Dear design office,

The city education department wants a keychain AI companion robot: a small talking character with a face that hangs from a school bag. It is for children aged six to ten who are starting school in a new language. They talk to it, and it answers through the school's Wi-Fi and our speech service. We will buy 3,000 a year for three years by open tender. The ceiling is 45 euros each, delivered, with tooling spread over the contract.

It may be 90 mm wide, 90 mm high with its ring folded down, and 45 mm deep, and weigh 120 g. The ring needs a hole of at least 20 mm for our bags' snap hooks. The picture of the face should be at least 28 mm across, and the face side must have no holes to poke. It should stand on a desk, also while it charges from a 5 V USB-C charger overnight, and run for four hours.

Children will tug at it. The ring must take 90 N upward or fore and aft. Children want to dress it, so a decoration on each side should change by hand; once in place, each must bear a 70 N pull and a 1 N m twist. The talk control should need under 5 N and survive 50 N. Expect falls of 1 m onto hard floors, crumbs and dust, and bags left in the sun at 50 °C. ISO 8124 applies.

Schools will ask for their own colour round the face without a new body. Our technicians must be able to change the cell with a screwdriver.

We expect a maker of small electronic goods with machining, sheet metal, printing, plastic and rubber moulding, die casting, spring winding, die cutting and board assembly in reach, and the usual suppliers of cells, screens, motors and fasteners.

Regards,
Procurement, Education Department

The designer's answer:

## What the school bag asks for

Three loads size the case: 90 N on the ring, 70 N with 1 N m on each side decoration, and a thumb of 50 N on the talk button. The 120 g limit and the 45 euro ceiling decide what goes inside. Coordinates below run from the middle of the seam between two shells, with Z rearward.

## Face, voice and hanger: the options

| Choice | Option | Worked out | Result |
|---|---|---|---|
| Expression | Moving ears on two 9 g servos | 105 + 18 = 123 g, over the limit; such a servo gives about 0.15 N m against a 1 N m twist | Out |
| | Picture and voice only | 105 g, no gears to strip | Chosen |
| Speaker | Below the screen | Body at most 90 − 16 = 74 mm high; window 46.4 + speaker 28 = 74.4 mm before any wall, and holes in the face | Out |
| | Facing rearward behind the screen | Adds depth, which is available | Chosen |
| Hanger | Half an arch moulded on each shell | Two loose half bars of 6.3 mm bend to 48 MPa at the wall; ABS yields near 40 | Out |
| | One solid arch held by both shells | 27 MPa | Chosen |
| Side pods | Plain snap | If it holds 70 N, a child must pull 70 N to change it | Out |
| | Push and quarter turn | Held by lugs, freed by about 30 N of push (estimate, to be tested) | Chosen |

## Filling 38 mm from lens to back

The layers are the screen, the cell, the board and the speaker:

- lens front to the carrier plate's rear face: 6.5 mm
- cell on its pad: 8.5 mm
- gap for the cell to swell: 1.55 mm
- board: 1 mm
- space for parts under the speaker cup: 8.25 mm
- cup floor: 1.4 mm
- foam, speaker, foam: 2 + 5 + 2 mm
- rear wall: 2 mm

That makes 38.2 mm. The body is 66 mm square, less a 0.5 mm flat sole 33 mm wide. The arch brings the height to 81.5 mm and the pods bring the width to 81.2 mm.

The radio's antenna sits at the top and overhangs the board. The arch's feet end 3.75 mm above it, so a metal arch would spoil the reception. Arch and ring are therefore plastic.

## A seam that avoids slides

The price ceiling rules out tools with side slides for the case. The seam runs through the arch's holes, the pods' keyholes and the microphone inlets, so each shell forms half of every side opening and pulls straight off its core. The charging port, grille and button open through the rear face, in the direction of pull.

The faceplate is a separate flat moulding taped into a recess. A school's colour then means another resin in one small tool.

## Hanging by the arch

For a fore-and-aft pull at the crown, each leg takes 45 N at 14.85 mm from the wall's inner face. That is 668 N mm on a section modulus of 24.5 mm³, or 27 MPa. Each leg ends in a foot of 8 x 13 x 3.5 mm, gripped by crush ribs in a box pocket, so the pull never relies on glue.

The ring is 33 mm outside with a 5 mm bar. At 90 N its bending moment is 90 × 14 / π = 401 N mm, which gives 33 MPa. That leaves ABS little margin, so the ring is polycarbonate.

## Pods that children can change

A plug of 10 mm with two lugs enters a keyhole and turns a quarter. The lugs drop behind ramps and over teeth 0.4 mm high. A foam washer squeezed by a fifth keeps them there with about 19 N. That push adds to a pull of 70 N, so each lug takes 44.5 N and bends to about 19 MPa at its grooved root if it bears evenly, or 35 MPa if only at its tip, where the draft makes it touch first. One cap and one plug serve both sides, which saves two tools.

## A button that spares its switch

The stroke is 1.1 mm: 0.35 free, 0.25 for the switch and 0.5 of squeeze in a rubber tip. The tip passes 14 × 0.5 = 7 N at most. Then the flange lands on the speaker cup, whose two stilts straddle the switch above a rib of the carrier. The click takes 2.6 N for the switch and 0.85 N for the spring, 3.45 N in all.

## Pieces, materials and processes

| Pieces | Material | Process | What it asks of the shape |
|---|---|---|---|
| Front and rear shells, faceplate, arch, pod caps and plugs, button | ABS | Injection moulding | 2 mm shell walls, 1° draft, openings on the seam |
| Bezel, carrier, speaker cup | Black ABS | Injection moulding | Ribs 1 to 1.2 mm at the tip, 0.7° draft |
| Ring | Polycarbonate | Injection moulding | Parted in its middle plane |
| Microphone boots | Silicone | Rubber moulding | Side pin for the duct |
| Tapes, label | PET film | Die cutting | Flat outlines |
| Magnet pad, gasket, washers | Foam | Die cutting | Flat outlines |
| Speaker cloth | Fabric | Die cutting | Plain disc |
| Button spring | Stainless steel 304 | Coiling | 0.5 mm wire, closed ends |
| Main board | FR4 | Etched, placed, reflowed | Parts on one side |

Thirteen plastic mouldings per toy make 39,000 a year, which favours moulding over printing and finishing. PLA would soften close to the 50 °C of a sunlit bag; ABS has margin.

## Bought parts and power

The 1.28 inch round display, touch layer and cover glass come as one laminated module. The 3.7 V, 1,000 mAh cell has its own protection circuit and thermistor. Its pad is a bought strip of stretch-release adhesive, 14 x 37 x 0.5 mm, whose last 9 mm pass through a gap in the carrier's tray as a pull tab. The radio module, microphones, USB-C socket, switch, speaker, connectors and screws are catalogue parts. At an average of 0.9 W the cell lasts 3.7 / 0.9 = 4.1 h. At 300 mA it takes in its capacity in 3.3 h, plus the slow end of the charge.

## Leads

Three cell wires and two speaker wires end in keyed plugs. The screen's flex passes through a notch in the carrier's lower edge to a latch connector, with 11 mm of slack for latching it. The speaker cup stands on the board, so no lead runs to the rear shell.

## Building it and opening it again

1. Tape the faceplate into the front shell and drop in the bezel with its screen.
2. Add the carrier with its cell, then the board with one screw, and latch the flex.
3. Fix the speaker cup with two screws and connect both plugs.
4. Press in the arch with its ring, then drop in the spring and button.
5. Close the rear shell with four screws, then lock the pods.

To change the cell, a technician takes off the pods, removes these seven screws, frees the plugs, lifts out the cup, frees the flex, lifts out the board, then the carrier with its cell, and draws the pad out from under the cell by its tab, straight and flat along the carrier. The new cell goes in on a new pad.

## Check against the brief

- **Price:** not costed; parts, work, delivery and tooling over 9,000 toys must be quoted against the 45 euros before release. The seam without slides, the shared pods, the single board and the laminated screen serve it. Twelve moulds are many for 3,000 a year.
- **Size:** met, 81.2 x 81.5 x 38.2 mm with the ring down, within 90 x 90 x 45 mm.
- **Mass:** met by estimate, 105 g.
- **Ring hole:** met, 33 − 2 × 5 = 23 mm. The arch's bar also passes through it and leaves 16.7 mm beside it, so the fit of the bags' hooks is to be tested; if they need 20 mm there, the hole must grow to 20 + 6.3 = 26.3 mm, which takes the ring to about 37 MPa. **Picture:** met, 32.4 mm against 28 mm.
- **No holes in the face:** met.
- **Standing:** met, as the mass lies near the seam and the sole reaches about 10 mm each way, but the sole slopes up 1° each way from the seam, so the toy leans by about a degree. The port's centre is 11.5 mm above the desk, which clears a plug; the pull of a stiff cable is to be tested.
- **Four hours:** 4.1 h with a new cell. The margin is thin: 0.9 W is an estimate, and a cell that has lost a tenth runs 3.7 h. The average draw must fall or the cell grow; to be tested. **Overnight charge:** to be tested.
- **90 N on the ring:** the ring holds by calculation when cool. The arch's 27 MPa leaves out the notch at its foot, where a 0.4 mm root radius raises it about 1.8 times, to 49 MPa, over ABS's 40. That radius or the bar must grow; then the arch in a bag at 50 °C, where ABS is weaker, and the pockets are to be tested.
- **Pods changed by hand:** to be tested, since 30 N of push with a turn may be hard for a six-year-old. **70 N pull:** to be tested, as 35 MPa leaves the lugs little margin; they may have to be thicker.
- **1 N m twist:** missed by calculation. Four small flanks see about 45 MPa in bearing and may bruise, as ABS yields near 40. The ramps and teeth need more flank; its size is to be worked out with the lugs' strength and the push that frees them, then tested.
- **Button:** 3.45 N against 5 N, met; the 50 N push is to be tested.
- **1 m fall:** to be tested. The cover glass lies level with its rim, and may need a film to hold its shards. A fall on the arch brings 0.105 × 9.81 × 1 = 1.0 J. The pockets have 2.4 mm of room to the antenna.
- **50 °C and dust:** to be tested, the cell above all. Foam, cloth and mesh cover the openings at the pods, speaker and microphones; the port and the 0.25 mm gap round the button stay open.
- **ISO 8124:** to be tested. The cell is behind screws. A loose pod is a small part, allowed only because the users are over three, yet a younger child at home could choke on it. This stays open: the pod must outgrow the 31.7 mm test cylinder, or the buyer be asked whether a warning will do. The pack, not drawn yet, must warn that the toy is not for children under three, and why.
- **School colour:** met by the faceplate alone.
- **Wi-Fi and speech:** the radio module has Wi-Fi; reception in the closed case and the link to the speech service are to be tested.
- **Cell change:** a screwdriver opens the case, but the cell lies under the board and must come off its adhesive pad without being bent; to be tested. A bent cell can catch fire, and a plain pad would have to be prised off, so this one lets go when its tab is pulled.

The model below still has the old catches and the arch's 0.4 mm root radius. They hold up its release, because the brief sets their figures.

design.py (build123d, millimetres) builds the pieces and their assembly, and ends with product, the parts list, where each made piece names the folder of its shop programs. Its other words: bodies: what moves as one, the first standing still; joins: how the copies of a body hold; joints: a tree, each at 0 in the pose drawn; after: joints that move first; holds_by: the pair that keeps a setting, or hand, or load; flexible: thin and springy; stops: copies that meet at the end of a range; followers: pushed along until they touch; springs: their two ends; cables: drawn only; order: each copy with the way it comes from, and how far; show: about six seconds of the product at work; comes_out: pulls right out; slack: loose by nature, but captive; bends: pressed aside as the other moves; in_place: wound, tied or threaded where it sits; yearly: how many are made in a year; spec: the ratings, loads, sizes and flows of such a product; turn: leaves its place by turning; aside: pushed off its place meanwhile. Part 1 of 2:

FILE: design.py
"""A keychain AI companion: two crowned shells round a touch screen, a cell, a voice board and a speaker.

Case pieces are drawn as seen from behind: X across, Y up, Z rearward from the seam between the shells.
"""

import functools
import math

from build123d import *


# Body
SIZE = 66
CORNER_R = 21
BORDER = 5.7  # rounded border round the flat front
DEPTH = 38
BELT = 4.5  # straight land on each side of the seam
SOLE = 0.5  # taken off the crowned bottom for a flat to stand on
EDGE_R = 3.6  # where the crowned side turns into the flat front
WALL = 2
DRAFT, RIB_DRAFT = 1, 0.7
RIB = 1  # at its tip
PLAY, RUN = 0.15, 0.25  # a side, round a piece that is located and one that moves
LEAD_IN, ROOT_R = 0.3, 0.4
REVEAL = 0.3  # chamfer on each side of the seam
LIP, LIP_H = 0.95, 2
CRUSH = 0.1  # by which a crush rib or pip is flattened
HALF = DEPTH / 2
MIDDLE, TOP = SIZE / 2 - SOLE, SIZE - SOLE  # above the floor
STRAIGHT = SIZE / 2 - CORNER_R
INSIDE = SIZE / 2 - WALL
REAR_FLOOR = HALF - WALL

# Faceplate and window
FACE, FACE_R, FACE_EDGE = 54.4, 16, 0.3
FACE_T = 1.5
TAPE_T = 0.2
REBATE_Z = -HALF + FACE_T + TAPE_T
FRONT_FLOOR = REBATE_Z + 1.8
WINDOW_D, RIM, RIM_PROUD = 46.4, 0.9, 0.2
LENS_D = WINDOW_D - 2 * (RIM + PLAY)
LENS_CROWN = 0.5
LENS_T = 1.1  # the cover glass that the touch sensor is tuned for
LENS_FRONT = -HALF - RIM_PROUD  # level with the rim, which shields it in a fall
LENS_BACK = LENS_FRONT + LENS_T
LEDGE_Z, LEDGE_T = LENS_BACK + TAPE_T, 1.2
SKIRT_D, FLANGE_D, FLANGE_T = 44, 50, 1.2
KEY_W = 2.4  # clocks the bezel
PIP_D, PIP_TIP, PIP_H, PIPS = 1.6, 0.2, 0.2, 6  # on the bezel's flange, where the carrier clamps it

# Display: 1.28 inch, 240 x 240, laminated to the lens, with a 15-way flex at 0.3 pitch
ACTIVE_D, PANEL_D, PANEL_T, TOUCH_T, PANEL_PLAY = 32.4, 35.6, 1.7, 0.7, 0.4
CLEAR_D, CLEAR_T = ACTIVE_D + 0.6, 0.15  # the clear adhesive, in the window of the lens's black border
DRIVER_W, DRIVER_Y, DRIVER_STEP = 15, -20.3, 0.7
TOUCH_Z = LENS_BACK + CLEAR_T
PANEL_Z = TOUCH_Z + TOUCH_T
FLEX_T, FLEX_W, FLEX_R = 0.15, 9, 1
TAIL_W, TAIL_T, TAIL_L = 4.8, 0.2, 4  # the stiffened end, to the Hirose FH26's 0.2 +-0.03

# Arch and ring, solid bars for the pull on them
BAR_D, ARCH_OPEN, ARCH_H = 6.3, 9, 16
LEG_X = (ARCH_OPEN + BAR_D) / 2
FLARE, FLARE_LAND = 0.5, 0.4  # where each leg meets the body
FOOT_W, FOOT_L, FOOT_T, FOOT_LEAD = 8, 13, 3.5, 0.5
LEG_HOLE = BAR_D - 0.05  # the case screws draw its halves tight on the leg
POCKET_WALL = 1.2  # round each foot
POCKET_W, POCKET_DEPTH = FOOT_W + 2 * (PLAY + POCKET_WALL), FOOT_T + PLAY + POCKET_WALL
RING_D, RING_BAR = 33, 5
RING_R = (RING_D - RING_BAR) / 2
RING_TILT, RING_ROLL, RING_SWING = 10, 1, 197
RING_PIVOT = (-1.1, -1, TOP + 3.4)  # middle of the ring's bar, in the arch

# Pods
POD_D, POD_T, POD_EDGE_R = 28.6, 7, 5.3
POD_WAIST, POD_TUCK = 1.3, 0.4  # the widest line, and how far the back edge turns in from it
SEAT_D, SEAT_X = 26, SIZE / 2 + 0.2
POD_X = SEAT_X + 0.4  # the cap turns clear of its seat
CATCH_H, CATCH_LAND, CATCH_L, POD_PUSH = 0.4, 1, 4, 0.5  # the ramp that a lug drops behind, and the push that lifts it out
GROOVE_W, GROOVE_H = 1.5, CATCH_H + 0.1  # in each lug's face, for a tooth that shares a twist with the ramp
FOAM_T, FOAM_FITTED, WASHER_FITTED = 3, 2, 2.4  # the speaker's gasket and pad, and the pods' washers
DISC_D, DISC_T, DISC_SUNK = 24.4, 1.8, SEAT_X + WASHER_FITTED - POD_X
PLUG_D, PLUG_L, PLUG_WALL, NOSE_L = 10, 4.7, 1.6, 1.2
LUG_R, LUG_W, LUG_LEAD, KEYHOLE_LEAD = 7.5, 5, 0.4, 0.6
TRACK_D, TRACK_X = 22, SEAT_X - WALL  # the face that the lugs run on
LUG_Z = TRACK_X - LUG_R * math.tan(math.radians(DRAFT)) - POD_X

# Case screws, 2 x 8 thread-forming
CASE_SCREW, CASE_SCREW_L, CASE_HEAD = 2, 8, (3.8, 0.96, 1.66)
CASE_PITCH = 42
BOSS_D, BOSS_TOP = 4.4, -7
WELL_D, WELL_WALL, WELL_FLOOR = 4.3, 1.2, 1.6

# Carrier and cell (803040 pouch, 43 long with its protection board)
PLATE, PLATE_T = 58.2, 1.4
PLATE_Z = FRONT_FLOOR + FLANGE_T + PIP_H
TRAY_Z, TRAY_TOP, TRAY_PLAY = PLATE_Z + PLATE_T, -5.5, 0.5
CELL_L, CELL_W, CELL_T, CELL_Y = 43, 30, 8, -2.2
CELL_PAD, CELL_PAD_T, CELL_TAB = (14, 37), 0.5, 9  # stretch-release adhesive, with a pull tab past the cell's upper edge
CELL_PAD_Y = CELL_Y + CELL_W / 2 + CELL_TAB - CELL_PAD[1] / 2
CELL_Z = TRAY_Z + CELL_PAD_T
CELL_LEAD_Y = 8
WING_X, WING_W, WING_TOP = 26, 17, 6.5
PROP_X, PROP_L = 10.6, 10  # the ribs under the socket and the switch
SLEEVE_TOP = BOSS_TOP + PLATE_T
CASE_SCREW_Z = SLEEVE_TOP + WELL_FLOOR

# Small screws, 1.7 x 6 thread-forming
SMALL_SCREW, SMALL_SCREW_L, SMALL_HEAD = 1.7, 6, (3.2, 0.82, 1.41)
POST_D, POST_CORE, PILOT_L = 3.8, 1.7, 5.6

# Upright USB-C receptacle to the USB Type-C standard, low on the rear, in a well for the standard's 12.35 x 6.5 plug body
CONTROLS_Y = -21  # the line of the port and the button
USB_W, USB_H, USB_L, USB_AT = 8.94, 3.26, 15, (-8.5, CONTROLS_Y)
USB_OPENING, USB_WELL, USB_WELL_R = (9.4, 3.7), (13, 7), 2

# Main board and the parts that meet the case
BOARD_D, BOARD_T, BOARD_TOP, BOARD_PLAY = 50, 1, -1.65, 0.3
BOARD_Z = BOARD_TOP - BOARD_T
MODULE, MODULE_AT, ANTENNA_L = (18, 25.5, 3.1), (0, 11), 6
BOARD_BROW = MODULE_AT[1] + MODULE[1] / 2 - ANTENNA_L  # the antenna overhangs this edge
BOARD_FOOT_W, BOARD_EAR_W = 33, 6.6
USB_SCREW = (USB_AT[0], CONTROLS_Y - 5.6)
CUP_SCREWS = [(x, -12.5) for x in (-24.3, 24.3)]
BOARD_SCREWS = [USB_SCREW, *CUP_SCREWS]
BOARD_PINS = [(x, 15.3) for x in (-16, 16)]
BOARD_HOLE, PIN_TOP = 2, BOARD_TOP + 2
FLEX_NOTCH_W, FLEX_NOTCH_Y = TAIL_W + 1.6, -20
LATCH, LATCH_AT = (6.1, 3.2, 1), (0, -12)
BOND_Z, FOLD_Y, TAIL_Z = PANEL_Z + DRIVER_STEP - FLEX_T / 2, DRIVER_Y - FLEX_R, BOARD_TOP + 0.45
FLEX_WAY = [(DRIVER_Y + 1.5, BOND_Z), (FOLD_Y, BOND_Z), (FOLD_Y, TRAY_Z + 1), (FOLD_Y - 7, TRAY_Z + 3), (FOLD_Y - 7, TRAY_TOP + 1), (FOLD_Y - 3, TAIL_Z),
            (LATCH_AT[1], TAIL_Z)]  # Y, Z; its bow is 11 of slack for latching it
SWITCH_W, SWITCH_BASE, SWITCH_H, SWITCH_STEM, TRAVEL = 5.2, 0.8, 1.5, 2.4, 0.25
SOCKET_W, SOCKET_H, MATED_H, SH_PITCH = 2.9, 4.25, 6.3, 1  # JST SH, top entry
CELL_SOCKET_AT, SPEAKER_SOCKET_AT = (-20.5, -2), (20.5, -2)

# Microphones, each on a radius of an upper corner, above the pods and 15 clear of the antenna
MIC, MIC_LEAN, MIC_R = (3.76, 4.72, 1.25), 79, 15.6
MIC_PORT, INLET_D, MESH_T, MESH_WINDOW = 1.2, 1.5, 0.2, 1.6
BOOT_WALL, BOOT_H = 1.3, 4.5
NOSE_SQUEEZE, NOSE_LEAD, ROOF_SQUEEZE = 0.3, 0.6, 0.6
BOOT_POCKET = (MIC[0] - 0.36, MIC[1] - 0.42, MIC[2] + MESH_T)  # stretched over the microphone

# Button: its stroke is the free play, the switch's travel and the squeeze of a rubber tip. At 14 N/mm the tip passes 7 N to the switch at most
BUTTON_D, BUTTON_FLANGE, BUTTON_AT, STEM_D = 9, 11, (PROP_X, CONTROLS_Y), 3
FREE_PLAY, TIP_T, TIP_SQUEEZE = 0.35, 2, 0.5
STROKE = FREE_PLAY + TRAVEL + TIP_SQUEEZE
STEM_Z = BOARD_TOP + SWITCH_H + FREE_PLAY + TIP_T
SPRING_D, SPRING_WIRE, SPRING_COILS, SPRING_FREE = 8.5, 0.5, 4, 10.5

# Speaker and its cup, which stands on the board over the carrier's posts, and also guides and stops the button
SPEAKER_D, SPEAKER_T, SPEAKER_AT = 28, 5, (0, 0)
CONE_D, MAGNET_D, CLOTH_D, CLOTH_T, TAG_DEPTH = 22, 14, 28, 0.2, 3.4
SPEAKER_Z = REAR_FLOOR - FOAM_FITTED
GRILLE_HOLE, GRILLE_PITCH, GRILLE_RINGS = 1.5, 3.1, 3
CUP_T, CUP_BORE, HOUSING_BORE = 1.4, SPEAKER_D + 4 * PLAY, SPRING_D + 4 * RUN
CUP_D = CUP_BORE + 2 * CUP_T
CUP_FLOOR = SPEAKER_Z - SPEAKER_T - FOAM_FITTED
CUP_Z = CUP_FLOOR - CUP_T
EAR_W, LEG_BORE, LEG_FLOOR, WEB_L, WEB_H = 6.4, 3.6, 1.2, 10, 3
STILT, STILT_PITCH = (1.2, 4), 8.6  # two stilts flank the switch, and take a hard push past it
BUTTON_Z = SPEAKER_Z + STROKE  # the flange's underside, which lands on the cup's rim
LEAD_D, LEAD_Z, NOTCH_W = 0.6, SPEAKER_Z - TAG_DEPTH, 2.4

# Die-cut pieces
FACE_TAPE, FACE_TAPE_R, FACE_TAPE_BORE = FACE - 0.6, FACE_R - 0.3, WINDOW_D + 0.8
LENS_TAPE_D, LENS_TAPE_BORE = LENS_D - 0.2, PANEL_D + 2 * PANEL_PLAY
WASHER_D, WASHER_BORE = 23.6, 17
GASKET_D, GASKET_BORE = CUP_D + 1, CONE_D + 2  # it bears on the speaker's rim, clear of the diaphragm
LABEL, LABEL_AT, LABEL_T = (20, 9), (0, 19), 0.2
LABEL_Z = HALF - LABEL_T - PLAY
PATCH_R, MESH_R = 2, 0.5

UP = (Align.CENTER, Align.CENTER, Align.MIN)
CASE_SCREWS = [(x * CASE_PITCH / 2, y * CASE_PITCH / 2) for x in (-1, 1) for y in (-1, 1)]
MIC_PLACES = [Location((side * STRAIGHT, STRAIGHT), -side * MIC_LEAN) * Pos(0, MIC_R) for side in (-1, 1)]
MIC_TO_WALL = CORNER_R - WALL - MIC_R


def lean(height, angle=RIB_DRAFT):
    return abs(height) * math.tan(math.radians(angle))


def level(z, toward=1):
    """The plane at z, facing up or down."""
    return Plane((0, 0, z), x_dir=(1, 0, 0), z_dir=(0, 0, math.copysign(1, toward)))


def peg(d, root, tip, mode=Mode.ADD):
    """A drafted round at the current locations, d across at its tip."""
    with Locations(level(root, tip - root)):
        Cone(d / 2 + lean(tip - root), d / 2, abs(tip - root), align=UP, mode=mode)


def lead_in(d, mouth, toward):
    """Chamfers the mouth of a bore of d at the current locations."""
    with Locations(level(mouth, toward)):
        Cone(d / 2 + LEAD_IN, d / 2 - LEAD_IN, 2 * LEAD_IN, align=UP, mode=Mode.SUBTRACT)


def pilot(screw_d, mouth, bottom):
    """A cored pilot of 0.8 d with its lead-in, for a thread-forming screw, at the current locations."""
    peg(0.8 * screw_d - lean(bottom - mouth), mouth, bottom, Mode.SUBTRACT)
    lead_in(0.8 * screw_d, mouth, bottom - mouth)


def rib(length, width, root, tip, angle=RIB_DRAFT):
    """A drafted blade on the Z axis, length by width at its tip."""
    grow = 2 * lean(tip - root, angle)
    with BuildPart() as blade:
        with BuildSketch(level(root, tip - root)):
            Rectangle(length + grow, width + grow)
        extrude(amount=abs(tip - root), taper=angle)
    return blade.part


def roots(part, z):
    """The edges where posts, ribs and walls rise from the largest flat face at z."""
    floor = part.faces().filter_by(Plane.XY).filter_by_position(Axis.Z, z - 0.01, z + 0.01).sort_by(SortBy.AREA)[-1]
    return [edge for wire in floor.inner_wires() for edge in wire.edges()]


def corners(sketch):
    """The vertices at which an outline breaks, and doesn't run on smoothly."""
    def breaks(vertex):
        a, b = (edge.tangent_at(Vector(vertex)) for edge in sketch.edges() if edge.distance_to(vertex) < 0.001)
        return a.cross(b).length > 0.01
    return [vertex for vertex in sketch.vertices() if breaks(vertex)]


def slot(start, end, width):
    with Locations((Vector(start) + Vector(end)) / 2):
        SlotCenterPoint((0, 0), (Vector(end) - Vector(start)) / 2, width)


def outline(size, mode=Mode.ADD):
    """A rounded square that runs parallel to the body's outline."""
    RectangleRounded(size, size, size / 2 - STRAIGHT, mode=mode)


@functools.cache
def envelope(inset=0, reveal=0):
    """The rear half of the body, inset from its outside: a drafted belt, a crown, an edge radius and the flat."""
    normal = Vector(math.cos(math.radians(DRAFT)), math.sin(math.radians(DRAFT)))
    belt_end = Vector(CORNER_R - lean(BELT, DRAFT), BELT)
    edge_centre = Vector(CORNER_R - BORDER, HALF - EDGE_R)
    span = belt_end - edge_centre
    crown_r = (span.dot(span) - EDGE_R**2) / (2 * (span.dot(normal) - EDGE_R))
    crown_end = edge_centre + (normal * crown_r - span).normalized() * (EDGE_R - inset)
    flat_start, seam = (edge_centre.X, HALF - inset), CORNER_R - inset / normal.X
    rim = [(seam - reveal, 0), (seam - lean(reveal, DRAFT), reveal)] if reveal else [(seam, 0)]
    with BuildPart() as quarter:
        with BuildSketch(Plane.XZ) as section:
            with BuildLine():
                Polyline(flat_start, (0, HALF - inset), (0, 0), *rim, belt_end - normal * inset)
                RadiusArc(belt_end - normal * inset, crown_end, inset - crown_r)
                RadiusArc(crown_end, flat_start, inset - EDGE_R)
            make_face()
        revolve(axis=Axis.Z, revolution_arc=90)
        extrude(section.sketch, 2 * STRAIGHT, dir=(0, -1, 0))
    with BuildPart() as half:
        Box(2 * STRAIGHT, 2 * STRAIGHT, HALF - inset, align=UP)
        with PolarLocations(0, 4), Locations((STRAIGHT, STRAIGHT)):
            add(quarter.part)
    return half.part


def pod_rounds(d, reach):
    """Half rounds on the pods' line, with drafted end faces at reach."""
    with BuildPart() as rounds:
        Cylinder(d / 2, 2 * SIZE, rotation=(0, 90, 0))
        add(rib(2 * (reach - lean(HALF, DRAFT)), SIZE, 0, HALF, DRAFT), mode=Mode.INTERSECT)
    return rounds.part


@functools.cache
def skin():
    """The rear half of the outside, solid, with the pods' seats."""
    with BuildPart() as solid:
        add(envelope(0, REVEAL))
        add(pod_rounds(SEAT_D, SEAT_X))
    return solid.part


@functools.cache
def under_sole():
    """What the sole takes off both shells, with its draft and its reveal."""
    with BuildPart() as cut:
        with BuildSketch(Plane.YZ):
            Polygon((-SIZE, 0), (REVEAL - MIDDLE, 0), (lean(REVEAL, DRAFT) - MIDDLE, REVEAL), (lean(HALF, DRAFT) - MIDDLE, HALF), (-SIZE, HALF), align=None)
            mirror(about=Plane.XZ)
        extrude(amount=SIZE / 2, both=True)
    return cut.part


def catch():
    """A ramp and a tooth on the track of the pod at +X. The lug climbs the ramp in the turn, and drops behind its square flank and over the tooth."""
    flank, top, slope = -LUG_W / 2 - PLAY, TRACK_X - CATCH_H, math.tan(math.radians(DRAFT))
    with BuildPart() as ramp:
        with BuildSketch():
            Polygon((top, flank), (top, flank - CATCH_LAND), (TRACK_X + 0.1, flank - CATCH_L), (TRACK_X + 0.5, flank - CATCH_L), (TRACK_X + 0.5, flank), align=None)
            with Locations((top, GROOVE_W / 2 - PLAY)):
                Rectangle(WALL / 2, CATCH_LAND, align=(Align.MIN, Align.MAX))
        extrude(amount=TRACK_D / 2 + 1, dir=(-slope, -slope, 1))
    return ramp.part


def keyhole():
    """The opening for the pod at +X, with its lead-in."""
    mouth = Plane.YZ.offset(SEAT_X - KEYHOLE_LEAD)
    with BuildPart() as opening:
        with BuildSketch(mouth):
            Rectangle(2 * (LUG_R + RUN), LUG_W + 2 * RUN)
        extrude(amount=WALL, taper=-45)
        with BuildSketch(mouth):
            Rectangle(2 * (LUG_R + RUN), LUG_W + 2 * RUN)
            Circle(PLUG_D / 2 + RUN)
        extrude(amount=-3 * WALL)
        with Locations(mouth):
            Cone(PLUG_D / 2 + RUN, PLUG_D / 2 + RUN + WALL, WALL, align=UP)
    return opening.part


@functools.cache
def half_shell():
    """What both shells share: the wall, the keyholes, the catches, and the blocks that end each pod's quarter turn both ways."""
    stop_l, lug_side = 3, LUG_W / 2 + 0.02
    stop_w = LUG_R - lug_side
    with BuildPart() as shell:
        with PolarLocations(0, 2):
            with Locations((POD_X - PLUG_L + 0.5 + stop_l / 2, lug_side + lean(LUG_R) + stop_w / 2)):
                add(rib(stop_l, stop_w, REAR_FLOOR, lug_side))
            add(catch())
        add(envelope(WALL / 4), mode=Mode.INTERSECT)
        add(skin().cut(envelope(WALL), pod_rounds(TRACK_D, TRACK_X)))
        with PolarLocations(0, 2):
            add(keyhole(), mode=Mode.SUBTRACT)
    return shell.part


@functools.cache
def arch_pockets():
    """Two boxes under the rear shell's top wall, from the seam to the floor. Crush ribs grip each foot, and the boxes take a snag or a fall on the arch."""
    side, floor, ridge = FOOT_W / 2 + PLAY, -FOOT_T - PLAY, PLAY + CRUSH
    right = [(side, WALL), (side, -FOOT_T / 2 + 2 * ridge), (side - ridge, -FOOT_T / 2), (side, -FOOT_T / 2 - 2 * ridge), (side, floor),
             (FOOT_W / 4 + 2 * ridge, floor), (FOOT_W / 4, floor + ridge), (FOOT_W / 4 - 2 * ridge, floor)]
    with BuildPart() as pocket:
        with BuildSketch():
            Polygon(*right[::-1], *[(-x, y) for x, y in right], align=None)
        room = extrude(amount=HALF, taper=DRAFT, mode=Mode.PRIVATE)
        with Locations((0, (WALL - POCKET_DEPTH) / 2)):
            add(rib(POCKET_W, POCKET_DEPTH + WALL, HALF, 0))
        add(room, mode=Mode.SUBTRACT)
    with BuildPart() as pockets:
        with Locations((-LEG_X, INSIDE), (LEG_X, INSIDE)):
            add(pocket.part)
        add(envelope(WALL / 2), mode=Mode.INTERSECT)
    return pockets.part


@functools.cache
def seam_openings():
    """Holes that close on the arch's legs, and the microphone inlets, half in each shell."""
    with BuildPart() as openings:
        with Locations((-LEG_X, INSIDE - 0.2), (LEG_X, INSIDE - 0.2)):
            Cylinder(LEG_HOLE / 2, 2 * WALL, rotation=(-90, 0, 0), align=UP)
            Cone(LEG_HOLE / 2 + ROOT_R + 0.2, LEG_HOLE / 2, ROOT_R + 0.2, rotation=(-90, 0, 0), align=UP)
        with Locations(*MIC_PLACES), Locations((0, MIC_TO_WALL)):
            Cylinder(INLET_D / 2, 3 * WALL, rotation=(90, 0, 0))
    return openings.part


def lip_plan(outer, inner, longer=0):
    """The lip's four runs round the corners, which stop short of the sole, the pods, the microphones and the arch."""
    low, high = -SEAT_D / 2 - 1.5 + longer, CASE_PITCH / 2 - longer
    with BuildSketch() as plan:
        outline(2 * outer)
        outline(2 * inner, Mode.SUBTRACT)
        with Locations((0, (low + high) / 2)):
            Rectangle(SIZE, high - low, mode=Mode.SUBTRACT)
        Rectangle(CASE_PITCH - 2 - 2 * longer, SIZE / 2, align=(Align.CENTER, Align.MAX), mode=Mode.SUBTRACT)
        Rectangle(2 * LEG_X + POCKET_W + 3 - 2 * longer, SIZE / 2, align=(Align.CENTER, Align.MIN), mode=Mode.SUBTRACT)
    return plan.sketch


def make_front_shell():
    with BuildPart() as floor:
        with BuildSketch(level(-FRONT_FLOOR)):
            Rectangle(SIZE, SIZE)
        extrude(amount=HALF)
        add(envelope(WALL / 2), mode=Mode.INTERSECT)
    with BuildPart() as shell:
        add([half_shell(), floor.part], rotation=(180, 0, 0))
        fillet(shell.edges().filter_by_position(Axis.Z, FRONT_FLOOR - 0.01, FRONT_FLOOR + 0.01), 2 * ROOT_R)
        with Locations(*CASE_SCREWS):
            peg(BOSS_D, FRONT_FLOOR, BOSS_TOP)
        fillet(roots(shell, FRONT_FLOOR), ROOT_R)
        add(arch_pockets(), rotation=(0, 180, 0))
        with BuildSketch(level(REBATE_Z, -1)):
            RectangleRounded(FACE + 2 * PLAY, FACE + 2 * PLAY, FACE_R + PLAY)
        extrude(amount=WALL, mode=Mode.SUBTRACT)
        Cylinder(WINDOW_D / 2 + PLAY, DEPTH, mode=Mode.SUBTRACT)
        with Locations((0, -FLANGE_D / 2 - RUN)):
            add(rib(KEY_W, KEY_W, FRONT_FLOOR, FRONT_FLOOR + FLANGE_T))
        chamfer(shell.edges().filter_by(GeomType.CIRCLE).filter_by_position(Axis.Z, BOSS_TOP - 0.01, BOSS_TOP + 0.01), LEAD_IN)
        with Locations(*CASE_SCREWS):
            pilot(CASE_SCREW, BOSS_TOP, FRONT_FLOOR + 0.2)
        extrude(lip_plan(INSIDE + LIP, INSIDE + 0.05), LIP_H)
        add([seam_openings(), under_sole()], mode=Mode.SUBTRACT)
    return shell.part


def usb_well(wall=0):
    """The room for a plug's body, from the socket's mouth to the rear face; with wall, the boss round it."""
    bottom = BOARD_TOP + USB_L - wall
    with BuildPart() as well:
        with BuildSketch(level(bottom)), Locations(USB_AT):
            RectangleRounded(USB_WELL[0] + 2 * wall, USB_WELL[1] + 2 * wall, USB_WELL_R + wall)
        extrude(amount=HALF - wall - bottom, taper=-DRAFT)
    return well.part


def make_rear_shell():
    with BuildPart() as ribs:
        with PolarLocations(math.hypot(*CASE_SCREWS[0]) + WELL_D / 2 + 3, 4, 45):
            add(rib(5, RIB, HALF, LIP_H + 1))
        with Locations(*MIC_PLACES), Locations((0, 1.2)):  # hold the boots on the microphones
            add(rib(RIB, 6.4, HALF, BOARD_TOP + BOOT_H - ROOF_SQUEEZE))
        add(envelope(WALL / 2), mode=Mode.INTERSECT)
    with BuildPart() as shell:
        add([half_shell(), usb_well(WELL_WALL)])
        fillet(roots(shell, REAR_FLOOR), ROOT_R)
        add([ribs.part, arch_pockets()])
        with Locations(*CASE_SCREWS):
            peg(WELL_D + 2 * WELL_WALL, REAR_FLOOR + 0.5, SLEEVE_TOP)
            peg(WELL_D, HALF, CASE_SCREW_Z, Mode.SUBTRACT)
            Cylinder(CASE_SCREW / 2 + PLAY, DEPTH, mode=Mode.SUBTRACT)
        add(usb_well(), mode=Mode.SUBTRACT)
        with BuildSketch(level(BOARD_TOP + USB_L, -1)), Locations((USB_AT[0], -USB_AT[1])):  # steadies the socket's mouth
            RectangleRounded(*USB_OPENING, USB_H / 2)
        extrude(amount=WALL, mode=Mode.SUBTRACT)
        chamfer(shell.faces().filter_by(Plane.XY).sort_by_distance((*USB_AT, BOARD_TOP + USB_L - WALL))[0].inner_wires().edges(), 2 * LEAD_IN)
        with BuildSketch(level(REAR_FLOOR)), Locations(SPEAKER_AT):  # the cloth lies flush in this recess, under the gasket
            Circle(CLOTH_D / 2 + 2 * PLAY)
        extrude(amount=CLOTH_T, mode=Mode.SUBTRACT)
        with BuildSketch(level(REAR_FLOOR)):
            with Locations(SPEAKER_AT):
                Circle(GRILLE_HOLE / 2)
                for ring in range(1, GRILLE_RINGS + 1):
                    with PolarLocations(ring * GRILLE_PITCH, 6 * ring):
                        Circle(GRILLE_HOLE / 2)
            with Locations(BUTTON_AT):
                Circle(BUTTON_D / 2 + RUN)
        extrude(amount=WALL, mode=Mode.SUBTRACT)
        with Locations(BUTTON_AT):
            lead_in(BUTTON_D + 2 * RUN, REAR_FLOOR, 1)
        with BuildSketch(level(LABEL_Z)), Locations(LABEL_AT):
            RectangleRounded(LABEL[0] + 0.6, LABEL[1] + 0.6, PATCH_R + 0.3)
        extrude(amount=WALL, mode=Mode.SUBTRACT)
        extrude(lip_plan(INSIDE + LIP + PLAY, INSIDE - 0.5, 0.3), LIP_H + 2 * PLAY, mode=Mode.SUBTRACT)
        add([seam_openings(), under_sole()], mode=Mode.SUBTRACT)
    return shell.part


def make_faceplate():
    with BuildPart() as plate:
        with BuildSketch(level(-HALF)):
            RectangleRounded(FACE, FACE, FACE_R)
        extrude(amount=FACE_T)
        fillet(plate.edges().group_by(Axis.Z)[0], FACE_EDGE)
        with Locations(level(-HALF, -1)):
            CounterSinkHole(WINDOW_D / 2 + PLAY, WINDOW_D / 2 + PLAY + FACE_EDGE, counter_sink_angle=90)
    return plate.part


def panel_plan(more=0):
    """The display's outline: a circle that runs out into the driver's ledge."""
    corner = Vector(DRIVER_W / 2 + more, DRIVER_Y - more)
    radius = PANEL_D / 2 + more
    touch = (corner.normalized() * radius).rotate(Axis.Z, math.degrees(math.acos(radius / corner.length)))
    with BuildSketch() as plan:
        with BuildLine():
            Polyline(touch, corner, (-corner.X, corner.Y), (-touch.X, touch.Y))
            ThreePointArc(touch, (0, radius), (-touch.X, touch.Y))
        make_face()
    return plan.sketch


def make_bezel():
    rim_top, back, outer, bore = LENS_FRONT, FRONT_FLOOR + FLANGE_T, WINDOW_D / 2, PANEL_D / 2 + PANEL_PLAY
    with BuildSketch() as opening:
        add(panel_plan(PANEL_PLAY))
        Rectangle(FLEX_W + 1, SKIRT_D, align=(Align.CENTER, Align.MAX))
        Circle(SKIRT_D / 2, mode=Mode.INTERSECT)
    with BuildPart() as bezel:
        with BuildSketch(Plane.XZ) as section:
            Polygon((outer - RIM, rim_top), (outer - RIM, LEDGE_Z), (bore - 1, LEDGE_Z), (bore - 1, LEDGE_Z + LEDGE_T),
                    (SKIRT_D / 2, LEDGE_Z + LEDGE_T), (SKIRT_D / 2, back), (FLANGE_D / 2, back), (FLANGE_D / 2, FRONT_FLOOR),
                    (outer, FRONT_FLOOR), (outer - lean(FRONT_FLOOR - rim_top, DRAFT), rim_top), align=None)
            fillet(section.vertices().group_by(Axis.Y)[0], RIM / 3)
            fillet(section.vertices().sort_by_distance((SKIRT_D / 2, LEDGE_Z + LEDGE_T))[0], ROOT_R)
        revolve(axis=Axis.Z)
        extrude(opening.sketch, DEPTH, both=True, mode=Mode.SUBTRACT)
        with Locations((0, -FLANGE_D / 2)):
            Box(KEY_W + 2 * PLAY, KEY_W, DEPTH, mode=Mode.SUBTRACT)
        with Locations(level(back)), PolarLocations((SKIRT_D + FLANGE_D) / 4, PIPS):
            Cone(PIP_D / 2, PIP_TIP / 2, PIP_H + CRUSH, align=UP)
    return bezel.part


def make_carrier():
    tray_l, tray_w = CELL_L + 2 * TRAY_PLAY + RIB, CELL_W + 2 * TRAY_PLAY + RIB
    sleeve_bore = BOSS_D + 2 * PLAY
    with BuildPart() as carrier:
        with BuildSketch(level(PLATE_Z)):
            outline(PLATE)
            with Locations((0, CELL_Y - tray_w / 2 - RIB - 0.2)):  # the flex passes here
                RectangleRounded(FLEX_W + 1, SIZE / 2, 1, align=(Align.CENTER, Align.MAX), mode=Mode.SUBTRACT)
            with Locations((0, INSIDE)):  # clears the arch's pockets
                RectangleRounded(2 * LEG_X + POCKET_W + 1.4, 2 * POCKET_DEPTH + 1.2, 1, mode=Mode.SUBTRACT)
        extrude(amount=PLATE_T)
        with Locations((0, CELL_Y)):  # the cell's tray, open at its corners for the leads
            with Locations((0, -tray_w / 2)):
                add(rib(CELL_L - 19, RIB, TRAY_Z, TRAY_TOP))
            with GridLocations(CELL_PAD[0] + 6, 0, 2, 1), Locations((0, tray_w / 2)):  # the pad's tab passes between these two
                add(rib(4, RIB, TRAY_Z, TRAY_TOP))
            with GridLocations(tray_l, 0, 2, 1):
                add(rib(RIB, CELL_W - 18, TRAY_Z, TRAY_TOP))
        with GridLocations(2 * WING_X, 0, 2, 1):  # wings shield the leads behind the keyholes, and the board's edge backs them
            add(rib(RIB, WING_W, TRAY_Z, WING_TOP))
        with Locations((-PROP_X, CONTROLS_Y), (PROP_X, CONTROLS_Y)):  # prop the board under the socket and under the switch
            add(rib(PROP_L, POCKET_WALL, TRAY_Z, BOARD_Z))
        with Locations(*CASE_SCREWS):
            peg(sleeve_bore + 2 * RIB, TRAY_Z, SLEEVE_TOP)
        with Locations(*BOARD_SCREWS, *BOARD_PINS):
            peg(POST_D, TRAY_Z, BOARD_Z)
        fillet(roots(carrier, TRAY_Z), ROOT_R)
        with Locations(*CASE_SCREWS):
            peg(sleeve_bore, PLATE_Z, BOSS_TOP, Mode.SUBTRACT)
            lead_in(sleeve_bore + 2 * lean(BOSS_TOP - PLATE_Z), PLATE_Z, 1)
            Cylinder(CASE_SCREW / 2 + PLAY, DEPTH, mode=Mode.SUBTRACT)
        with Locations(*BOARD_SCREWS):
            pilot(SMALL_SCREW, BOARD_Z, BOARD_Z - PILOT_L)
            peg(POST_CORE, PLATE_Z, BOARD_Z - PILOT_L - RIB, Mode.SUBTRACT)
        with Locations(*BOARD_PINS):
            peg(POST_CORE, PLATE_Z, BOARD_Z - PLATE_T, Mode.SUBTRACT)
            peg(BOARD_HOLE - 2 * PLAY, BOARD_Z, PIN_TOP)
        chamfer(carrier.edges().filter_by_position(Axis.Z, PIN_TOP - 0.01, PIN_TOP + 0.01), LEAD_IN)
    return carrier.part


def lead_notch():
    """The notch in the cup's wall for the speaker's leads."""
    with BuildPart() as notch:
        with Locations(SPEAKER_AT), Locations((CUP_BORE / 2, 0)):
            add(rib(4 * CUP_T, NOTCH_W, SPEAKER_Z, LEAD_Z - LEAD_D))
    return notch.part


def cup_wall():
    with BuildPart() as wall:
        with Locations(SPEAKER_AT):
            peg(CUP_D, CUP_Z, SPEAKER_Z)
            peg(CUP_BORE - 2 * lean(SPEAKER_Z - CUP_FLOOR), SPEAKER_Z, CUP_FLOOR, Mode.SUBTRACT)
            lead_in(CUP_BORE, SPEAKER_Z, -1)
        fillet(wall.edges().filter_by_position(Axis.Z, CUP_FLOOR - 0.01, CUP_FLOOR + 0.01), ROOT_R)
    return wall.part


def make_speaker_cup():
    with BuildPart() as cup:
        with BuildSketch(level(CUP_Z)):  # the button's housing
            slot(SPEAKER_AT, BUTTON_AT, HOUSING_BORE + 2 * (CUP_T + lean(SPEAKER_Z - CUP_Z)))
        extrude(amount=SPEAKER_Z - CUP_Z, taper=RIB_DRAFT)
        with BuildSketch(level(CUP_FLOOR)):
            slot(SPEAKER_AT, BUTTON_AT, HOUSING_BORE)
        extrude(amount=SPEAKER_Z - CUP_FLOOR, taper=-RIB_DRAFT, mode=Mode.SUBTRACT)
        with Locations(SPEAKER_AT):
            peg(CUP_BORE + CUP_T, CUP_FLOOR, HALF, Mode.SUBTRACT)
        add(cup_wall())
        add(lead_notch(), mode=Mode.SUBTRACT)
        with BuildSketch(level(CUP_Z)):  # the ears
            for leg in CUP_SCREWS + BOARD_PINS:
                slot(SPEAKER_AT, leg, EAR_W)
        extrude(amount=CUP_T)
        for leg in CUP_SCREWS + BOARD_PINS:  # a web under each ear
            inward = Vector(SPEAKER_AT) - Vector(leg)
            with Locations(Location(leg, math.degrees(math.atan2(inward.Y, inward.X))) * Pos(WEB_L / 2 + 1.5, 0)):
                add(rib(WEB_L, RIB, CUP_Z, CUP_Z - WEB_H))
        with Locations(*CUP_SCREWS):  # two legs are screwed down with the board
            peg(LEG_BORE + 2 * RIB, CUP_Z, BOARD_TOP)
            peg(LEG_BORE, CUP_FLOOR, BOARD_TOP + LEG_FLOOR, Mode.SUBTRACT)
            Cylinder(SMALL_SCREW / 2 + RUN, DEPTH, mode=Mode.SUBTRACT)
        with Locations(*BOARD_PINS):  # and two stand over its pins
            peg(BOARD_HOLE + 2 * (RIB + PLAY), CUP_Z, BOARD_TOP)
            peg(BOARD_HOLE, CUP_FLOOR, BOARD_TOP, Mode.SUBTRACT)
            lead_in(BOARD_HOLE, BOARD_TOP, 1)
        with Locations(BUTTON_AT):
            Cylinder(STEM_D / 2 + 2 * PLAY, DEPTH, mode=Mode.SUBTRACT)
            lead_in(STEM_D + 4 * PLAY, CUP_FLOOR, -1)
            with GridLocations(STILT_PITCH, 0, 2, 1):
                add(rib(*STILT, CUP_Z, BOARD_TOP))
    return cup.part


def make_button():
    ceiling = HALF - 1.5
    with BuildPart() as button:
        with BuildSketch(level(BUTTON_Z)):
            Circle(BUTTON_FLANGE / 2)
        extrude(amount=REAR_FLOOR - BUTTON_Z)
        peg(BUTTON_D, REAR_FLOOR, HALF)
        fillet(button.edges().sort_by(Axis.Z)[-1], 0.5)
        peg(BUTTON_D - 2.6, BUTTON_Z, ceiling, Mode.SUBTRACT)
        with PolarLocations(0, 2, angular_range=180):  # the ribs stiffen the stem and centre the spring
            add(rib(SPRING_D - 2 * (SPRING_WIRE + RUN), RIB, ceiling, CUP_FLOOR + 2))
        peg(STEM_D, ceiling, STEM_Z)
    return button.part


def make_button_spring():
    return disc(SPRING_D, BUTTON_Z - CUP_FLOOR, SPRING_D - 2 * SPRING_WIRE)


def make_arch():
    """Stands on the body's top, at Y = 0. The wall lies between each leg's flare and its foot."""
    spring, bar = ARCH_H - LEG_X - BAR_D / 2, BAR_D / 2
    with BuildPart() as leg:
        with BuildSketch(), Locations((0, -WALL - FOOT_T / 2)):  # the foot, half in each shell's pocket
            Rectangle(FOOT_W, FOOT_T)
        extrude(amount=FOOT_L / 2, taper=DRAFT)
        chamfer(leg.edges().group_by(Axis.Z)[-1], FOOT_LEAD)
        mirror(about=Plane.XY)
        with BuildSketch():
            with BuildLine():
                Polyline((bar, FLARE + FLARE_LAND), (bar, spring), (0, spring), (0, -WALL - 1), (bar + ROOT_R, -WALL - 1), (bar + ROOT_R, -WALL - 0.1))
                RadiusArc((bar + ROOT_R, -WALL - 0.1), (bar, ROOT_R - WALL - 0.1), ROOT_R)
                Polyline((bar, ROOT_R - WALL - 0.1), (bar, 0), (bar + FLARE, 0), (bar + FLARE, FLARE_LAND))
                RadiusArc((bar + FLARE, FLARE_LAND), (bar, FLARE + FLARE_LAND), FLARE)
            make_face()
        revolve(axis=Axis.Y)
    with BuildPart() as arch:
        with BuildSketch(Plane.XZ.offset(-spring)), Locations((LEG_X, 0)):
            Circle(BAR_D / 2)
        revolve(axis=Axis((0, spring, 0), (0, 0, 1)), revolution_arc=180)
        with GridLocations(2 * LEG_X, 0, 2, 1):
            add(leg.part)
    return arch.part


def make_ring():
    with BuildPart() as ring:
        Torus(RING_R, RING_BAR / 2)
    return ring.part


def make_pod_cap():
    """Z runs outward from the cap's rim, whose bevel passes over the seat when the pod is pushed."""
    radius, mouth, step_z, bevel = POD_D / 2, DISC_D / 2 + PLAY, DISC_SUNK + DISC_T, 1
    edge_centre = Vector(radius - POD_EDGE_R, POD_WAIST)
    dome_start = edge_centre + Vector(0, POD_EDGE_R).rotate(Axis.Z, -5)
    with BuildPart() as cap:
        with BuildSketch(Plane.XZ):
            with BuildLine():
                TangentArc((radius, POD_WAIST), (radius - POD_TUCK, 0), tangent=(0, -1))
                RadiusArc((radius, POD_WAIST), dome_start, -POD_EDGE_R)
                TangentArc((0, POD_T), dome_start, tangent=(1, 0))
                Polyline((radius - POD_TUCK, 0), (mouth + bevel, 0), (mouth + lean(step_z, DRAFT), bevel), (mouth, step_z), (mouth - 0.7, step_z))
                TangentArc((edge_centre.X - 0.8, POD_T - WALL - 0.2), (mouth - 0.7, step_z), tangent=(1, 0))
                Polyline((edge_centre.X - 0.8, POD_T - WALL - 0.2), (0, POD_T - WALL), (0, POD_T))
            make_face()
        revolve(axis=Axis.Z)
    return cap.part


def lug_windows():
    """The drafted windows through which the core forms the lugs' bearing faces."""
    with BuildPart() as windows:
        with BuildSketch(level(DISC_SUNK + DISC_T, -1)):
            Rectangle(2 * LUG_R + 1, LUG_W + 0.7)
            Circle(LUG_R + 0.4, mode=Mode.INTERSECT)
            Circle(PLUG_D / 2 - 0.2, mode=Mode.SUBTRACT)
        extrude(amount=DISC_SUNK + DISC_T - LUG_Z + GROOVE_H, taper=DRAFT)
    return windows.part


def make_pod_plug():
    """Its nose finds the keyhole's round before the lugs reach the wall, so that it can be turned until they drop in."""
    tip, floor = -PLUG_L - NOSE_L, PLUG_WALL - PLUG_L - NOSE_L
    with BuildPart() as lugs:
        with BuildSketch(level(-PLUG_L)):
            Rectangle(2 * LUG_R + 1, LUG_W)
            Circle(LUG_R, mode=Mode.INTERSECT)
        extrude(amount=PLUG_L + LUG_Z)
        chamfer(lugs.edges().group_by(Axis.Z)[0], KEYHOLE_LEAD)
        with PolarLocations(0, 2), Locations((LUG_R, -LUG_W / 2, LUG_Z)):  # each lug's leading edge is bevelled for the ramp; the other locks
            Box(LUG_R, LUG_LEAD * math.sqrt(2), LUG_LEAD * math.sqrt(2), rotation=(45, 0, 0), mode=Mode.SUBTRACT)
        with Locations(level(LUG_Z, -1)):  # the groove for the track's tooth
            Box(DISC_D, GROOVE_W, GROOVE_H, align=UP, mode=Mode.SUBTRACT)
    with BuildPart() as plug:
        peg(PLUG_D, DISC_SUNK, tip)
        chamfer(plug.edges().sort_by(Axis.Z)[0], NOSE_L - 0.2)
        with BuildSketch(level(DISC_SUNK)):
            Circle(DISC_D / 2)
        extrude(amount=DISC_T)
        fillet(roots(plug, DISC_SUNK), ROOT_R)
        add(lug_windows(), mode=Mode.SUBTRACT)
        add(lugs.part)
        peg(PLUG_D - 2 * PLUG_WALL, DISC_SUNK + DISC_T, floor, Mode.SUBTRACT)
        fillet(plug.edges().filter_by(GeomType.CIRCLE).sort_by_distance((0, 0, floor))[0], ROOT_R)
    return plug.part


def mic_duct(length):
    with BuildPart() as duct:
        with BuildSketch(Plane.XZ.offset(INLET_D / 2 - MIC_PORT)), Locations((0, -BOARD_TOP)):
            Circle(INLET_D / 2 + 0.05)
        extrude(amount=-length)
    return duct.part


def make_mic_boot():
    """Sits over a microphone on the board; its duct runs along Y to the wall."""
    with BuildPart() as boot:
        with BuildSketch():
            with Locations((0, -MIC[1] / 2 - BOOT_WALL)):
                RectangleRounded(MIC[0] + 2 * BOOT_WALL, 2 * MIC_R, 0.8, align=(Align.CENTER, Align.MIN))
            with Locations((0, -MIC_R)):
                Circle(CORNER_R - WALL + NOSE_SQUEEZE, mode=Mode.INTERSECT)
        extrude(amount=BOOT_H)
        chamfer(boot.faces().sort_by(Axis.Y)[-1].edges().filter_by(GeomType.CIRCLE), NOSE_LEAD)  # each shell's rim rides up on the nose
        Box(*BOOT_POCKET, align=UP, mode=Mode.SUBTRACT)
        add(mic_duct(MIC_TO_WALL), mode=Mode.SUBTRACT)
    return boot.part


def make_main_board():
    with BuildPart() as board:
        with BuildSketch() as plan:
            Circle(BOARD_D / 2)
            with Locations((0, BOARD_BROW)):
                Rectangle(SIZE, SIZE, align=(Align.CENTER, Align.MIN), mode=Mode.SUBTRACT)
            Rectangle(BOARD_FOOT_W, SIZE / 2, align=(Align.CENTER, Align.MAX))
            with Locations(*MIC_PLACES):
                Rectangle(BOARD_EAR_W, 24)
            for screw in CUP_SCREWS:
                slot((0, 0), screw, EAR_W)
            outline(2 * (INSIDE - BOARD_PLAY), Mode.INTERSECT)
            with Locations((0, FLEX_NOTCH_Y)):  # open to the edge, so that the board is lowered past the display's tail
                Rectangle(FLEX_NOTCH_W, SIZE / 2, align=(Align.CENTER, Align.MAX), mode=Mode.SUBTRACT)
            fillet(corners(plan), 1)
            with Locations(*BOARD_SCREWS, *BOARD_PINS):
                Circle(BOARD_HOLE / 2, mode=Mode.SUBTRACT)
        extrude(amount=BOARD_T)
    return board.part


# Die-cut pieces


def disc(d, thickness, bore=0):
    with BuildPart() as piece:
        Cylinder(d / 2, thickness, align=UP)
        if bore:
            Hole(bore / 2)
    return piece.part


def patch(length, width, corner, thickness, bore=0):
    with BuildPart() as piece:
        with BuildSketch():
            RectangleRounded(length, width, corner)
        extrude(amount=thickness)
        if bore:
            Hole(bore / 2)
    return piece.part


def make_face_tape():
    return patch(FACE_TAPE, FACE_TAPE, FACE_TAPE_R, TAPE_T, FACE_TAPE_BORE)


def make_lens_tape():
    return disc(LENS_TAPE_D, TAPE_T, LENS_TAPE_BORE)


def make_speaker_cloth():
    return disc(CLOTH_D, CLOTH_T)


def make_speaker_gasket():
    return disc(GASKET_D, FOAM_T, GASKET_BORE)


def make_magnet_pad():
    return disc(MAGNET_D, FOAM_T)


def make_pod_washer():
    return disc(WASHER_D, FOAM_T, WASHER_BORE)


def make_label():
    return patch(*LABEL, PATCH_R, LABEL_T)


# Bought pieces


def make_lens():
    edge_z = LENS_FRONT + LENS_CROWN
    with BuildPart() as lens:
        with BuildSketch(Plane.XZ):
            with BuildLine():
                Polyline((ACTIVE_D / 2, LENS_FRONT), (0, LENS_FRONT), (0, LENS_BACK), (LENS_D / 2, LENS_BACK), (LENS_D / 2, edge_z))
                TangentArc((ACTIVE_D / 2, LENS_FRONT), (LENS_D / 2, edge_z), tangent=(1, 0))
            make_face()
        revolve(axis=Axis.Z)
    return lens.part


def make_clear_adhesive():
    return disc(CLEAR_D, CLEAR_T)


def make_touch_layer():
    return disc(PANEL_D, TOUCH_T)


def make_display():
    with BuildPart() as display:
        extrude(panel_plan(), PANEL_T, dir=(0, 0, 1))
        with Locations((0, -PANEL_D / 2)):
            Box(PANEL_D, PANEL_D, 2 * DRIVER_STEP, align=(Align.CENTER, Align.MAX, Align.CENTER), mode=Mode.SUBTRACT)
    return display.part


def make_display_flex():
    with BuildPart() as flex:
        with BuildLine(Plane.YZ):
            FilletPolyline(*FLEX_WAY, radius=FLEX_R)
        with BuildSketch(Plane.XZ.offset(-FLEX_WAY[0][0])), Locations((0, BOND_Z)):
            Rectangle(FLEX_W, FLEX_T)
        sweep()
        with BuildSketch(Plane.XZ):
            Polygon((TAIL_W / 2, 0), (TAIL_W / 2, TRAY_TOP), (FLEX_W / 2 + 1, TRAY_Z + 2), (FLEX_W / 2 + 1, 0), align=None)
            mirror(about=Plane.YZ)
        extrude(amount=SIZE / 2, mode=Mode.SUBTRACT)
        with Locations((0, LATCH_AT[1] - TAIL_L / 2, TAIL_Z)):  # the stiffener
            Box(TAIL_W, TAIL_L, TAIL_T)
    return flex.part


def make_cell():
    with BuildPart() as cell:
        Box(CELL_L, CELL_W, CELL_T, align=UP)
        fillet(cell.edges(), 1.5)
        with Locations((-CELL_L / 2, 0, CELL_T)):  # the terrace that holds the protection board
            Box(8, CELL_W, 5, mode=Mode.SUBTRACT)
    return cell.part


def make_cell_pad():
    return patch(*CELL_PAD, PATCH_R, CELL_PAD_T)


def make_speaker():
    """Its face at Z = 0, the magnet below."""
    with BuildPart() as speaker:
        with BuildSketch(Plane.XZ):
            Polygon((0, -0.5), (0, -SPEAKER_T), (MAGNET_D / 2, -SPEAKER_T), (MAGNET_D / 2, -3.2), (CONE_D / 2 + 1, -3.2), (SPEAKER_D / 2, -1.8),
                    (SPEAKER_D / 2, 0), (CONE_D / 2 + 1, 0), (CONE_D / 2, -0.6), (MAGNET_D / 2 - 2, -1.4), (2.5, -0.7), align=None)
        revolve(axis=Axis.Z)
        with Locations((CONE_D / 2 - 1.5, 0, -TAG_DEPTH)):  # solder tags
            Box(3, 5, 0.8)
    return speaker.part


def make_lead_seal():
    """Fills the cup's notch round the speaker's leads, and takes the pull off their tags."""
    with BuildPart() as seal:
        add(cup_wall())
        add(lead_notch(), mode=Mode.INTERSECT)
        with BuildSketch(Plane.YZ), Locations((SPEAKER_AT[1], LEAD_Z)), GridLocations(SH_PITCH, 0, 2, 1):
            Circle(LEAD_D / 2)
        extrude(amount=CUP_D, mode=Mode.SUBTRACT)
    return seal.part


def make_radio_module():
    with BuildPart() as module:
        Box(MODULE[0], MODULE[1], 0.8, align=UP)
        with Locations((0, -ANTENNA_L / 2)):
            Box(MODULE[0] - 2.2, MODULE[1] - ANTENNA_L - 1.9, MODULE[2], align=UP)
    return module.part


def make_microphone():
    with BuildPart() as microphone:
        Box(*MIC, align=UP)
        with Locations((0, MIC_PORT, MIC[2])):
            Hole(0.42, 0.6)
    return microphone.part


def make_mic_mesh():
    """Its adhesive stops short of the microphone's port."""
    with BuildPart() as mesh:
        add(patch(MIC[0], MIC[1], MESH_R, MESH_T))
        with Locations((0, MIC_PORT)):
            Cylinder(MESH_WINDOW / 2, MESH_T / 2, align=UP, mode=Mode.SUBTRACT)
    return mesh.part


def make_button_tip():
    with BuildPart() as tip:
        with Locations(level(0, -1)):
            Cone(STEM_D / 2, STEM_D / 2 - 0.25, TIP_T, align=UP)
    return tip.part

def make_usb_socket():
    """USB Type-C: a mouth of 8.34 x 2.56, 6.2 deep, round a tongue of 6.69 x 0.7."""
    mouth = level(USB_L, -1)
    with BuildPart() as socket:
        with BuildSketch(mouth):
            RectangleRounded(USB_W, USB_H, 1.5)
        extrude(amount=USB_L)
        with BuildSketch(mouth):
            RectangleRounded(8.34, 2.56, 1.2)
        extrude(amount=6.2, mode=Mode.SUBTRACT)
        with BuildSketch(mouth.offset(1.75)):
            Rectangle(6.69, 0.7)
        extrude(amount=4.45)
        with GridLocations(4.8, USB_H + 0.4, 2, 2):  # the shell's four legs
            Box(0.6, 0.8, 1, align=UP)
    return socket.part


def make_latch_connector():
    with BuildPart() as connector:
        Box(*LATCH, align=UP)
        with Locations((0, 0, TAIL_Z - BOARD_TOP)):
            Box(TAIL_W + 0.1, LATCH[1], TAIL_T, align=(Align.CENTER, Align.MAX, Align.CENTER), mode=Mode.SUBTRACT)
    return connector.part


def plug_nose(ways, more, mode):
    """The keyed part of a JST SH plug that enters the socket."""
    with Locations((0, 0, 1.25)):
        Box(1.7 + more, (ways + 1) * SH_PITCH + more, SOCKET_H - 1.25, align=UP, mode=mode)
    with Locations((0.9, 0, 1.25)):
        Box(0.4 + more, 0.6 + more, SOCKET_H - 1.25, align=UP, mode=mode)


def sh_socket(ways):
    with BuildPart() as socket:
        Box(SOCKET_W, (ways + 2) * SH_PITCH, SOCKET_H, align=UP)
        plug_nose(ways, -0.03, Mode.SUBTRACT)
    return socket.part


def sh_plug(ways):
    with BuildPart() as plug:
        with Locations((0, 0, SOCKET_H)):
            Box(SOCKET_W - 0.1, (ways + 3) * SH_PITCH, MATED_H - SOCKET_H, align=UP)
        plug_nose(ways, 0, Mode.ADD)
    return plug.part


def make_cell_socket():
    return sh_socket(3)


def make_cell_plug():
    return sh_plug(3)


def make_speaker_socket():
    return sh_socket(2)


def make_speaker_plug():
    return sh_plug(2)


def make_switch_base():
    with BuildPart() as base:
        Box(SWITCH_W, SWITCH_W, SWITCH_BASE, align=UP)
        chamfer(base.edges().filter_by(Axis.Z), 0.9)
        with Locations((0, 0, SWITCH_BASE)):
            Hole(SWITCH_STEM / 2 + 0.03, 2 * TRAVEL)
    return base.part


def make_switch_stem():
    with BuildPart() as stem:
        with Locations((0, 0, SWITCH_BASE - TRAVEL)):
            Cylinder(SWITCH_STEM / 2, SWITCH_H - SWITCH_BASE + TRAVEL, align=UP)
    return stem.part


def tapping_screw(d, length, head):
    head_d, shoulder, height = head
    with BuildPart() as screw:
        with BuildSketch(Plane.XZ):
            Polygon((0, -length), (0.1 * d, -length), (d / 2, 0.8 * d - length), (d / 2, 0), (head_d / 2, 0), (head_d / 2, shoulder),
                    (0.34 * head_d, height), (0, height), align=None)
        revolve(axis=Axis.Z)
        with BuildSketch(level(height, -1)):
            Rectangle(d, d / 4)
            Rectangle(d / 4, d)
        extrude(amount=height / 2, mode=Mode.SUBTRACT)
    return screw.part


def make_case_screw():
    return tapping_screw(CASE_SCREW, CASE_SCREW_L, CASE_HEAD)


def make_small_screw():
    return tapping_screw(SMALL_SCREW, SMALL_SCREW_L, SMALL_HEAD)


# Places
CASE = Plane((0, 0, MIDDLE), x_dir=(-1, 0, 0), z_dir=(0, 1, 0)).location
PODS = [Plane((side * POD_X, 0, MIDDLE), x_dir=(0, 1, 0), z_dir=(side, 0, 0)).location for side in (-1, 1)]
RING = Pos(RING_PIVOT) * Rot(0, -RING_TILT, 0) * Rot(RING_ROLL, 0, 0) * Pos(-RING_R, 0, 0)


def at(xy, z):
    return CASE * Pos(*xy, z)


def point(x, y, z):
    """A point of the case, in the product's frame."""
    return [-x, z, y + MIDDLE]


if __name__ == "__main__":
    pod_cap, pod_plug, pod_washer = make_pod_cap(), make_pod_plug(), make_pod_washer()
    microphone, mic_mesh, mic_boot = make_microphone(), make_mic_mesh(), make_mic_boot()
    case_screw, small_screw = make_case_screw(), make_small_screw()
    assembly = Compound(children=[
        CASE * make_front_shell(),  # Front shell-1
        CASE * make_rear_shell(),  # Rear shell-1
        CASE * make_faceplate(),  # Faceplate-1
        at((0, 0), REBATE_Z - TAPE_T) * make_face_tape(),  # Face tape-1
        CASE * make_bezel(),  # Bezel-1
        CASE * make_lens(),  # Lens-1
        at((0, 0), LENS_BACK) * make_lens_tape(),  # Lens tape-1
        at((0, 0), LENS_BACK) * make_clear_adhesive(),  # Clear adhesive-1
        at((0, 0), TOUCH_Z) * make_touch_layer(),  # Touch layer-1
        at((0, 0), PANEL_Z) * make_display(),  # Display-1
        CASE * make_display_flex(),  # Display flex-1
        CASE * make_carrier(),  # Carrier-1
        at((0, CELL_PAD_Y), TRAY_Z) * make_cell_pad(),  # Cell pad-1
        at((0, CELL_Y), CELL_Z) * make_cell(),  # Cell-1
        at((0, 0), BOARD_Z) * make_main_board(),  # Main board-1
        at(MODULE_AT, BOARD_TOP) * make_radio_module(),  # Radio module-1
        at(USB_AT, BOARD_TOP) * make_usb_socket(),  # USB socket-1
        at(LATCH_AT, BOARD_TOP) * make_latch_connector(),  # Latch connector-1
        at(CELL_SOCKET_AT, BOARD_TOP) * make_cell_socket(),  # Cell socket-1
        at(CELL_SOCKET_AT, BOARD_TOP) * make_cell_plug(),  # Cell plug-1
        at(SPEAKER_SOCKET_AT, BOARD_TOP) * make_speaker_socket(),  # Speaker socket-1
        at(SPEAKER_SOCKET_AT, BOARD_TOP) * make_speaker_plug(),  # Speaker plug-1
        at(BUTTON_AT, BOARD_TOP) * make_switch_base(),  # Switch base-1
        at(BUTTON_AT, BOARD_TOP) * make_switch_stem(),  # Switch stem-1
        *[at((0, 0), BOARD_TOP) * place * microphone for place in MIC_PLACES],  # Microphone
        *[at((0, 0), BOARD_TOP + MIC[2]) * place * mic_mesh for place in MIC_PLACES],  # Mic mesh
        *[at((0, 0), BOARD_TOP) * place * mic_boot for place in MIC_PLACES],  # Mic boot
        at(USB_SCREW, BOARD_TOP) * small_screw,  # Small screw-1
        at(SPEAKER_AT, REAR_FLOOR) * make_speaker_cloth(),  # Speaker cloth-1
        at(SPEAKER_AT, REAR_FLOOR - FOAM_T) * make_speaker_gasket(),  # Speaker gasket-1
        at(SPEAKER_AT, SPEAKER_Z) * make_speaker(),  # Speaker-1
        at(SPEAKER_AT, SPEAKER_Z - SPEAKER_T - FOAM_T) * make_magnet_pad(),  # Magnet pad-1
        CASE * make_speaker_cup(),  # Speaker cup-1
        CASE * make_lead_seal(),  # Lead seal-1
        *[at(xy, BOARD_TOP + LEG_FLOOR) * small_screw for xy in CUP_SCREWS],  # Small screw
        at(BUTTON_AT, 0) * make_button(),  # Button-1
        at(BUTTON_AT, STEM_Z) * make_button_tip(),  # Button tip-1
        at(BUTTON_AT, CUP_FLOOR) * make_button_spring(),  # Button spring-1
        at(LABEL_AT, LABEL_Z) * make_label(),  # Label-1
        *[at(xy, CASE_SCREW_Z) * case_screw for xy in CASE_SCREWS],  # Case screw
        at((0, SIZE / 2), 0) * make_arch(),  # Arch-1
        RING * make_ring(),  # Ring-1
        *[place * pod_cap for place in PODS],  # Pod cap
        *[place * pod_plug for place in PODS],  # Pod plug
        *[place * Pos(0, 0, DISC_SUNK - FOAM_T) * pod_washer for place in PODS],  # Pod washer
    ])

ORANGE, YELLOW, BLACK, AMBER = "#ff6c00 plastic", "#ffd800 plastic", "#030303 plastic", "#d98a12 plastic"
RESIN = "ABS"
SWITCH = "tactile switch 5.2 x 5.2 x 1.5, 2.6 N, 12 V 50 mA"
FRONT, BACK = [0, -1, 0], [0, 1, 0]
SIDES = [("left", -1, 1), ("right", 1, 2)]  # each pod's name, side and copy
PLUG_TOP, POD_PULL = BOARD_TOP + MATED_H, 10


def made(name, material, finish):
    return {name: {"folder": name.lower().replace(" ", "_"), "material": material, "finish": finish}}


def put(copies, way, travel):
    return {"put": copies.split(", "), "from": way, "travel": travel}


def lead(d, colour, start, end, *between):
    """A stranded wire; start and end are a point and a direction of the case."""
    ends = [["body", point(*where), [-way[0], way[2], way[1]]] for where, way in (start, end)]
    return {"d": d, "finish": f"{colour} plastic", "through": [ends[0], *(["body", point(*p)] for p in between), ends[1]]}


def cell_lead(colour, k):
    """From the cell's terrace round the board's edge to its plug; k is the lead's place in the row."""
    x, y = CELL_SOCKET_AT[0], CELL_SOCKET_AT[1] + k * SH_PITCH
    return lead(0.8, colour, ((-CELL_L / 2, CELL_LEAD_Y + k, CELL_Z + 3.5), (-1, 0, 0)), ((x, y, PLUG_TOP), (0, 0, -1)),
                (-24.6, CELL_LEAD_Y + 1 + k, -5.5), (-24.6, CELL_LEAD_Y + 1 + k, 0), (-23.6, CELL_LEAD_Y + k, 6), (x - 1 + k, y + 4.5 + k / 2, 9.5))
